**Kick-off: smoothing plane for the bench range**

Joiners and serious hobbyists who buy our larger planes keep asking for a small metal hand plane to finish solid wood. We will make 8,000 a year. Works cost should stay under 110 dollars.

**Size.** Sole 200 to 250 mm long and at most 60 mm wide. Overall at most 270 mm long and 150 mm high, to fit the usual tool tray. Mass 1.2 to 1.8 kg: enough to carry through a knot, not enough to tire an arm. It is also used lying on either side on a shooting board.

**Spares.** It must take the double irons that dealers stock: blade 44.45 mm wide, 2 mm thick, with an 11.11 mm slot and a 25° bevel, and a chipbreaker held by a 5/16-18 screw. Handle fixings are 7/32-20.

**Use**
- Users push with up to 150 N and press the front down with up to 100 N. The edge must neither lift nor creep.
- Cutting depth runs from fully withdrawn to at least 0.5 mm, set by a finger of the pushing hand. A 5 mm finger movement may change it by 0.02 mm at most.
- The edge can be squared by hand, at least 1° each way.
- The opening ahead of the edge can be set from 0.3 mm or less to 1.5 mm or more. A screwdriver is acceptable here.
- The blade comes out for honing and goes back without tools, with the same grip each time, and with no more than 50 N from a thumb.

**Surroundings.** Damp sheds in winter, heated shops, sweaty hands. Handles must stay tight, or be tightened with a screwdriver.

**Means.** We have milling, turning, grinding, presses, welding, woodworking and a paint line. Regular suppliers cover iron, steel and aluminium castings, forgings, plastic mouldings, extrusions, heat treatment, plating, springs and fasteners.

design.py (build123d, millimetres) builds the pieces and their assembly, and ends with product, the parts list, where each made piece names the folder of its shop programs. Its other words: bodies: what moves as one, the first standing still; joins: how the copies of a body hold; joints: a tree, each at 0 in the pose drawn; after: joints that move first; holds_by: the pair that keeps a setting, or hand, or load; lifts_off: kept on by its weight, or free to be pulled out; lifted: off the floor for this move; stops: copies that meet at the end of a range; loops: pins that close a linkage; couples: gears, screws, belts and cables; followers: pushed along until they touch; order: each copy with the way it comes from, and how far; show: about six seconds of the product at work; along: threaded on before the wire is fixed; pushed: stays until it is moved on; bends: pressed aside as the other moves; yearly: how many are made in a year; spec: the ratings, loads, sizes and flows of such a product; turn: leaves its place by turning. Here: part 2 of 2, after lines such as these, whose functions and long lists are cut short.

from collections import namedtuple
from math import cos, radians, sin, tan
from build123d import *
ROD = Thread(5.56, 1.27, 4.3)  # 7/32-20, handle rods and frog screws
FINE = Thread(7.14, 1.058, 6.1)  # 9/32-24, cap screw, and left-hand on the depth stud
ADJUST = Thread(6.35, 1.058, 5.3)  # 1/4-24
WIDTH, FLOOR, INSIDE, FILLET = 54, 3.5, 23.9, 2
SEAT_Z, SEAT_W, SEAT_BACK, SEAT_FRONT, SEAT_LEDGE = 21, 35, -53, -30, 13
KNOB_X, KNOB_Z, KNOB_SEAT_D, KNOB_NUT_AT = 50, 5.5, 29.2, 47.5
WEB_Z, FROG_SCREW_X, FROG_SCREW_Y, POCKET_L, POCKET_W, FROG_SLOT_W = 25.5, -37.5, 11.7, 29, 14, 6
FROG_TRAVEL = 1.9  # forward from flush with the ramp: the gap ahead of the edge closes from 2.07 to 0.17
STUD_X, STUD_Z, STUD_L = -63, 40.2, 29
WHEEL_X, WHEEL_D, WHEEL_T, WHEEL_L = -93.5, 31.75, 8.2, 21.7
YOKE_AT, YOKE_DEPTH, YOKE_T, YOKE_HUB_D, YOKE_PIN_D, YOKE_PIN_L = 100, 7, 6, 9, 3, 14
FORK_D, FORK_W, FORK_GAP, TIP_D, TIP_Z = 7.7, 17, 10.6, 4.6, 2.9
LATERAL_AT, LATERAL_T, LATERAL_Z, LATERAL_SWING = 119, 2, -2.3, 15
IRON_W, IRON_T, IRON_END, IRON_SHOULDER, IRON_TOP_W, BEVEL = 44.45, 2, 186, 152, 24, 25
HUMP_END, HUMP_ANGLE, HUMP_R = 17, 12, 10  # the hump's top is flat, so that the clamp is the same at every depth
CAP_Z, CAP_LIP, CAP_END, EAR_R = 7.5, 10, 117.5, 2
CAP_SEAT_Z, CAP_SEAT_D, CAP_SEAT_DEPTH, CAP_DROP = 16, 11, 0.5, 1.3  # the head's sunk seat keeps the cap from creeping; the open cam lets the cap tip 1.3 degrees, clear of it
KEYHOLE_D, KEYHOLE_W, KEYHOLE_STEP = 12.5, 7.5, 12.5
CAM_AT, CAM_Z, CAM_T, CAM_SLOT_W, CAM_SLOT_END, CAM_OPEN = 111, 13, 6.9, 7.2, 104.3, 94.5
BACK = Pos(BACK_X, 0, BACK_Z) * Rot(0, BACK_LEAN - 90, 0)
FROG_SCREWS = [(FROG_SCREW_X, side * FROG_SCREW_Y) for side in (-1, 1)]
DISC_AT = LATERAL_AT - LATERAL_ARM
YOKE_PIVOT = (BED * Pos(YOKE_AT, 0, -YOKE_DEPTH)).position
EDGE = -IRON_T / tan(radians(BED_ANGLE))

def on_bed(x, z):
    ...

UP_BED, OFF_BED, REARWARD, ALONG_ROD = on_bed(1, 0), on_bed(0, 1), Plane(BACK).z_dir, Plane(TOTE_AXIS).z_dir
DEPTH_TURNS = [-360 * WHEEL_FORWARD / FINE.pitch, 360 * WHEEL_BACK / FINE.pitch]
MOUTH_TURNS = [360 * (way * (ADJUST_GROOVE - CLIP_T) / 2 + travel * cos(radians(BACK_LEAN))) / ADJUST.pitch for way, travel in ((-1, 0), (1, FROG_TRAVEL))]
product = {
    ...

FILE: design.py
    "joints": [
        # The frog screws are reached with cap and iron off; half a turn frees the frog, and they also screw right out
        *[{"name": name, "type": "screw", "on": "body", "moves": name, "at": [x, y, SEAT_Z], "axis": [0, 0, 1], "pitch": ROD.pitch, "range": [0, 180]}
          for name, (x, y) in zip(("near screw", "far screw"), FROG_SCREWS)],
        {"name": "mouth", "type": "screw", "on": "body", "moves": "adjuster", "at": BACK.position, "axis": -REARWARD, "pitch": ADJUST.pitch,
         "range": MOUTH_TURNS, "after": {"near screw": 180, "far screw": 180}},
        {"name": "frog", "type": "slide", "on": "body", "moves": "frog", "at": [FROG_SCREW_X, 0, SEAT_Z], "axis": [1, 0, 0], "range": [0, FROG_TRAVEL],
         "holds_by": ["Frog screw-1", "Frog-1"]},
        # The plane is held up while depth and tilt are set, since the edge goes below the sole
        {"name": "depth", "type": "screw", "on": "frog", "moves": "wheel", "at": [WHEEL_X, 0, STUD_Z], "axis": [1, 0, 0], "pitch": -FINE.pitch,
         "range": DEPTH_TURNS, "lifted": True},
        {"name": "yoke", "type": "hinge", "on": "frog", "moves": "yoke", "at": YOKE_PIVOT, "axis": [0, 1, 0], "range": [-10, 15]},
        # The lever is free on its rivet; the clamped iron holds it through the disc
        {"name": "lateral", "type": "hinge", "on": "frog", "moves": "lateral", "at": on_bed(LATERAL_AT, 0), "axis": OFF_BED, "range": [-LATERAL_SWING, LATERAL_SWING],
         "holds_by": ["Lever cap-1", "Chipbreaker-1"], "lifted": True},
        # Only friction locates the iron sideways, so it turns about the cap's lip; with the cap off it lifts over the cap screw's head
        {"name": "iron", "type": "turn-slide", "on": "frog", "moves": "iron", "at": on_bed(CAP_LIP, 0), "axis": -UP_BED, "about": OFF_BED,
         "range": {"slide": [-1.8, 2.6], "turn": [-1.35, 1.35]}, "holds_by": ["Lever cap-1", "Chipbreaker-1"], "lifted": True},
        # With the cam open the cap tips on the hump, away from the screw's head, and slides up until the keyhole's eye lets it off
        {"name": "cap", "type": "turn-slide", "on": "frog", "moves": "cap", "at": on_bed(HUMP_END - 1, CAP_Z), "axis": UP_BED, "about": [0, -1, 0],
         "range": {"slide": [0, KEYHOLE_STEP + (KEYHOLE_D - FINE.d) / 2], "turn": [0, CAP_DROP]},
         "after": {"cam": CAM_OPEN, "cap.turn": CAP_DROP}, "holds_by": ["Cap screw-1", "Lever cap-1"], "lifts_off": True},
        # Shut, the cam stands on its flat under the clamp's load; open, the leaf spring's friction holds it
        {"name": "cam", "type": "hinge", "on": "cap", "moves": "cam", "at": on_bed(CAM_AT, CAM_Z), "axis": [0, 1, 0], "range": [0, CAM_OPEN], "holds_by": ["Leaf spring-1", "Cam lever-1"]},
    ],
    "followers": [{"joint": "frog", "between": ["Clip-1", "Adjusting screw-1"], "pushed": True},
                  {"joint": "yoke", "between": ["Yoke-1", "Depth wheel-1"], "pushed": True}],
    "couples": [{"follows": "iron.slide", "drive": "yoke", "ratio": radians(YOKE_DEPTH + TIP_Z), "between": ["Chipbreaker-1", "Yoke-1"]}],
    "loops": [{"between": ["iron", "lateral"], "type": "slot", "at": on_bed(DISC_AT, 0), "axis": OFF_BED, "along": UP_BED}],
    "stops": [{"joint": "cam", "at": CAM_OPEN, "between": ["Cam lever-1", "Lever cap-1"]},
              {"joint": "depth", "at": DEPTH_TURNS[0], "between": ["Depth wheel-1", "Frog-1"]},
              {"joint": "depth", "at": DEPTH_TURNS[1], "between": ["Chipbreaker screw-1", "Frog-1"]},
              *[{"joint": "lateral", "at": way * LATERAL_SWING, "between": ["Lateral lever-1", "Frog-1"]} for way in (-1, 1)]],
    "bends": [["Leaf spring-1", "Cam lever-1"], ["Leaf spring-1", "Chipbreaker-1"]],
    "order": [
        {"put": ["Body-1"]},
        {"put": ["Adjusting screw-1"], "from": REARWARD, "travel": 25},
        {"put": ["Tote-1"], "from": [0, 0, 1], "travel": 40},
        {"put": ["Tote rod-1"], "from": ALONG_ROD, "travel": 115},  # run home with a stud driver, so that the spare thread is left in the nut
        {"put": ["Barrel nut-1"], "from": ALONG_ROD, "travel": 25},
        {"put": ["Knob rod-1"], "from": [0, 0, 1], "travel": 20},
        {"put": ["Knob-1"], "from": [0, 0, 1], "travel": 70},
        {"put": ["Barrel nut-2"], "from": [0, 0, 1], "travel": 25},
        {"group": "lateral lever", "steps": [{"put": ["Lateral lever-1"]}, {"put": ["Lateral disc-1"], "from": OFF_BED, "travel": 10}]},
        {"group": "frog", "steps": [
            {"put": ["Frog-1"]},
            {"put": ["Clip-1"], "from": REARWARD, "travel": 20},
            {"put": ["Clip screw-1"], "from": REARWARD, "travel": 20},
            {"put": ["Yoke-1"], "from": -OFF_BED, "travel": 30},
            {"put": ["Yoke pin-1"], "from": [0, -1, 0], "travel": 35},
            {"put": ["Depth wheel-1"], "from": [0, 0, -1], "travel": 40},
            {"put": ["Depth stud-1"], "from": [-1, 0, 0], "travel": 45},
            {"put": ["@lateral lever"], "from": OFF_BED, "travel": 15},
            {"put": ["Lateral rivet-1"], "from": OFF_BED, "travel": 15}]},
        {"put": ["@frog"], "from": Plane(BACK).x_dir, "travel": 60},
        {"put": ["Washer-1", "Washer-2"], "from": [0, 0, 1], "travel": 40},
        {"put": ["Frog screw-1", "Frog screw-2"], "from": [0, 0, 1], "travel": 45},
        {"group": "double iron", "steps": [{"put": ["Iron-1"]}, {"put": ["Chipbreaker-1"], "from": OFF_BED, "travel": 10}, {"put": ["Chipbreaker screw-1"], "from": -OFF_BED, "travel": 10}]},
        {"put": ["@double iron"], "turn": {"at": on_bed(EDGE, IRON_T), "axis": [0, 1, 0], "angle": 4}, "path": [UP_BED * 3, OFF_BED * 35]},
        {"group": "lever cap", "steps": [
            {"put": ["Lever cap-1"]},
            {"put": ["Cam lever-1"], "from": UP_BED, "travel": 20},
            {"put": ["Cam pin-1"], "from": [0, 1, 0], "travel": 20},
            {"put": ["Leaf spring-1"], "from": -OFF_BED, "travel": 10},
            {"put": ["Spring rivet-1"], "from": -OFF_BED, "travel": 10}]},
        {"put": ["@lever cap"], "from": OFF_BED, "travel": 30},
        {"put": ["Cap screw-1"], "from": OFF_BED, "travel": 30},
    ],

    "spec": {"size": [246, WIDTH, 133], "grams": 1500, "loads": [{"on": "Tote-1", "newtons": 150, "way": [1, 0, -0.3], "at": [-155, 0, 65]},
                                                                 {"on": "Knob-1", "newtons": 100, "way": [0.3, 0, -1], "at": [KNOB_X, 0, 65]},
                                                                 {"joint": "cam", "newtons": 50}, {"joint": "lateral", "newtons": 50},
                                                                 {"joint": "depth", "newton_metres": 0.5}, {"joint": "mouth", "newton_metres": 0.5}],
             "work": [{"drive": "depth", "by": "finger", "out": "iron.slide", "travel": 3, "newtons": 300}]},
    "show": [{"move": {"cam": CAM_OPEN}, "seconds": 1}, {"move": {"cam": 0}, "seconds": 1}, {"move": {"depth": -1200}, "seconds": 1}, {"move": {"depth": 1200}, "seconds": 1.5},
             {"move": {"lateral": 14}, "seconds": 0.6}, {"move": {"lateral": -14}, "seconds": 0.8}, {"move": {"lateral": 0, "depth": 0}, "seconds": 1}],
}
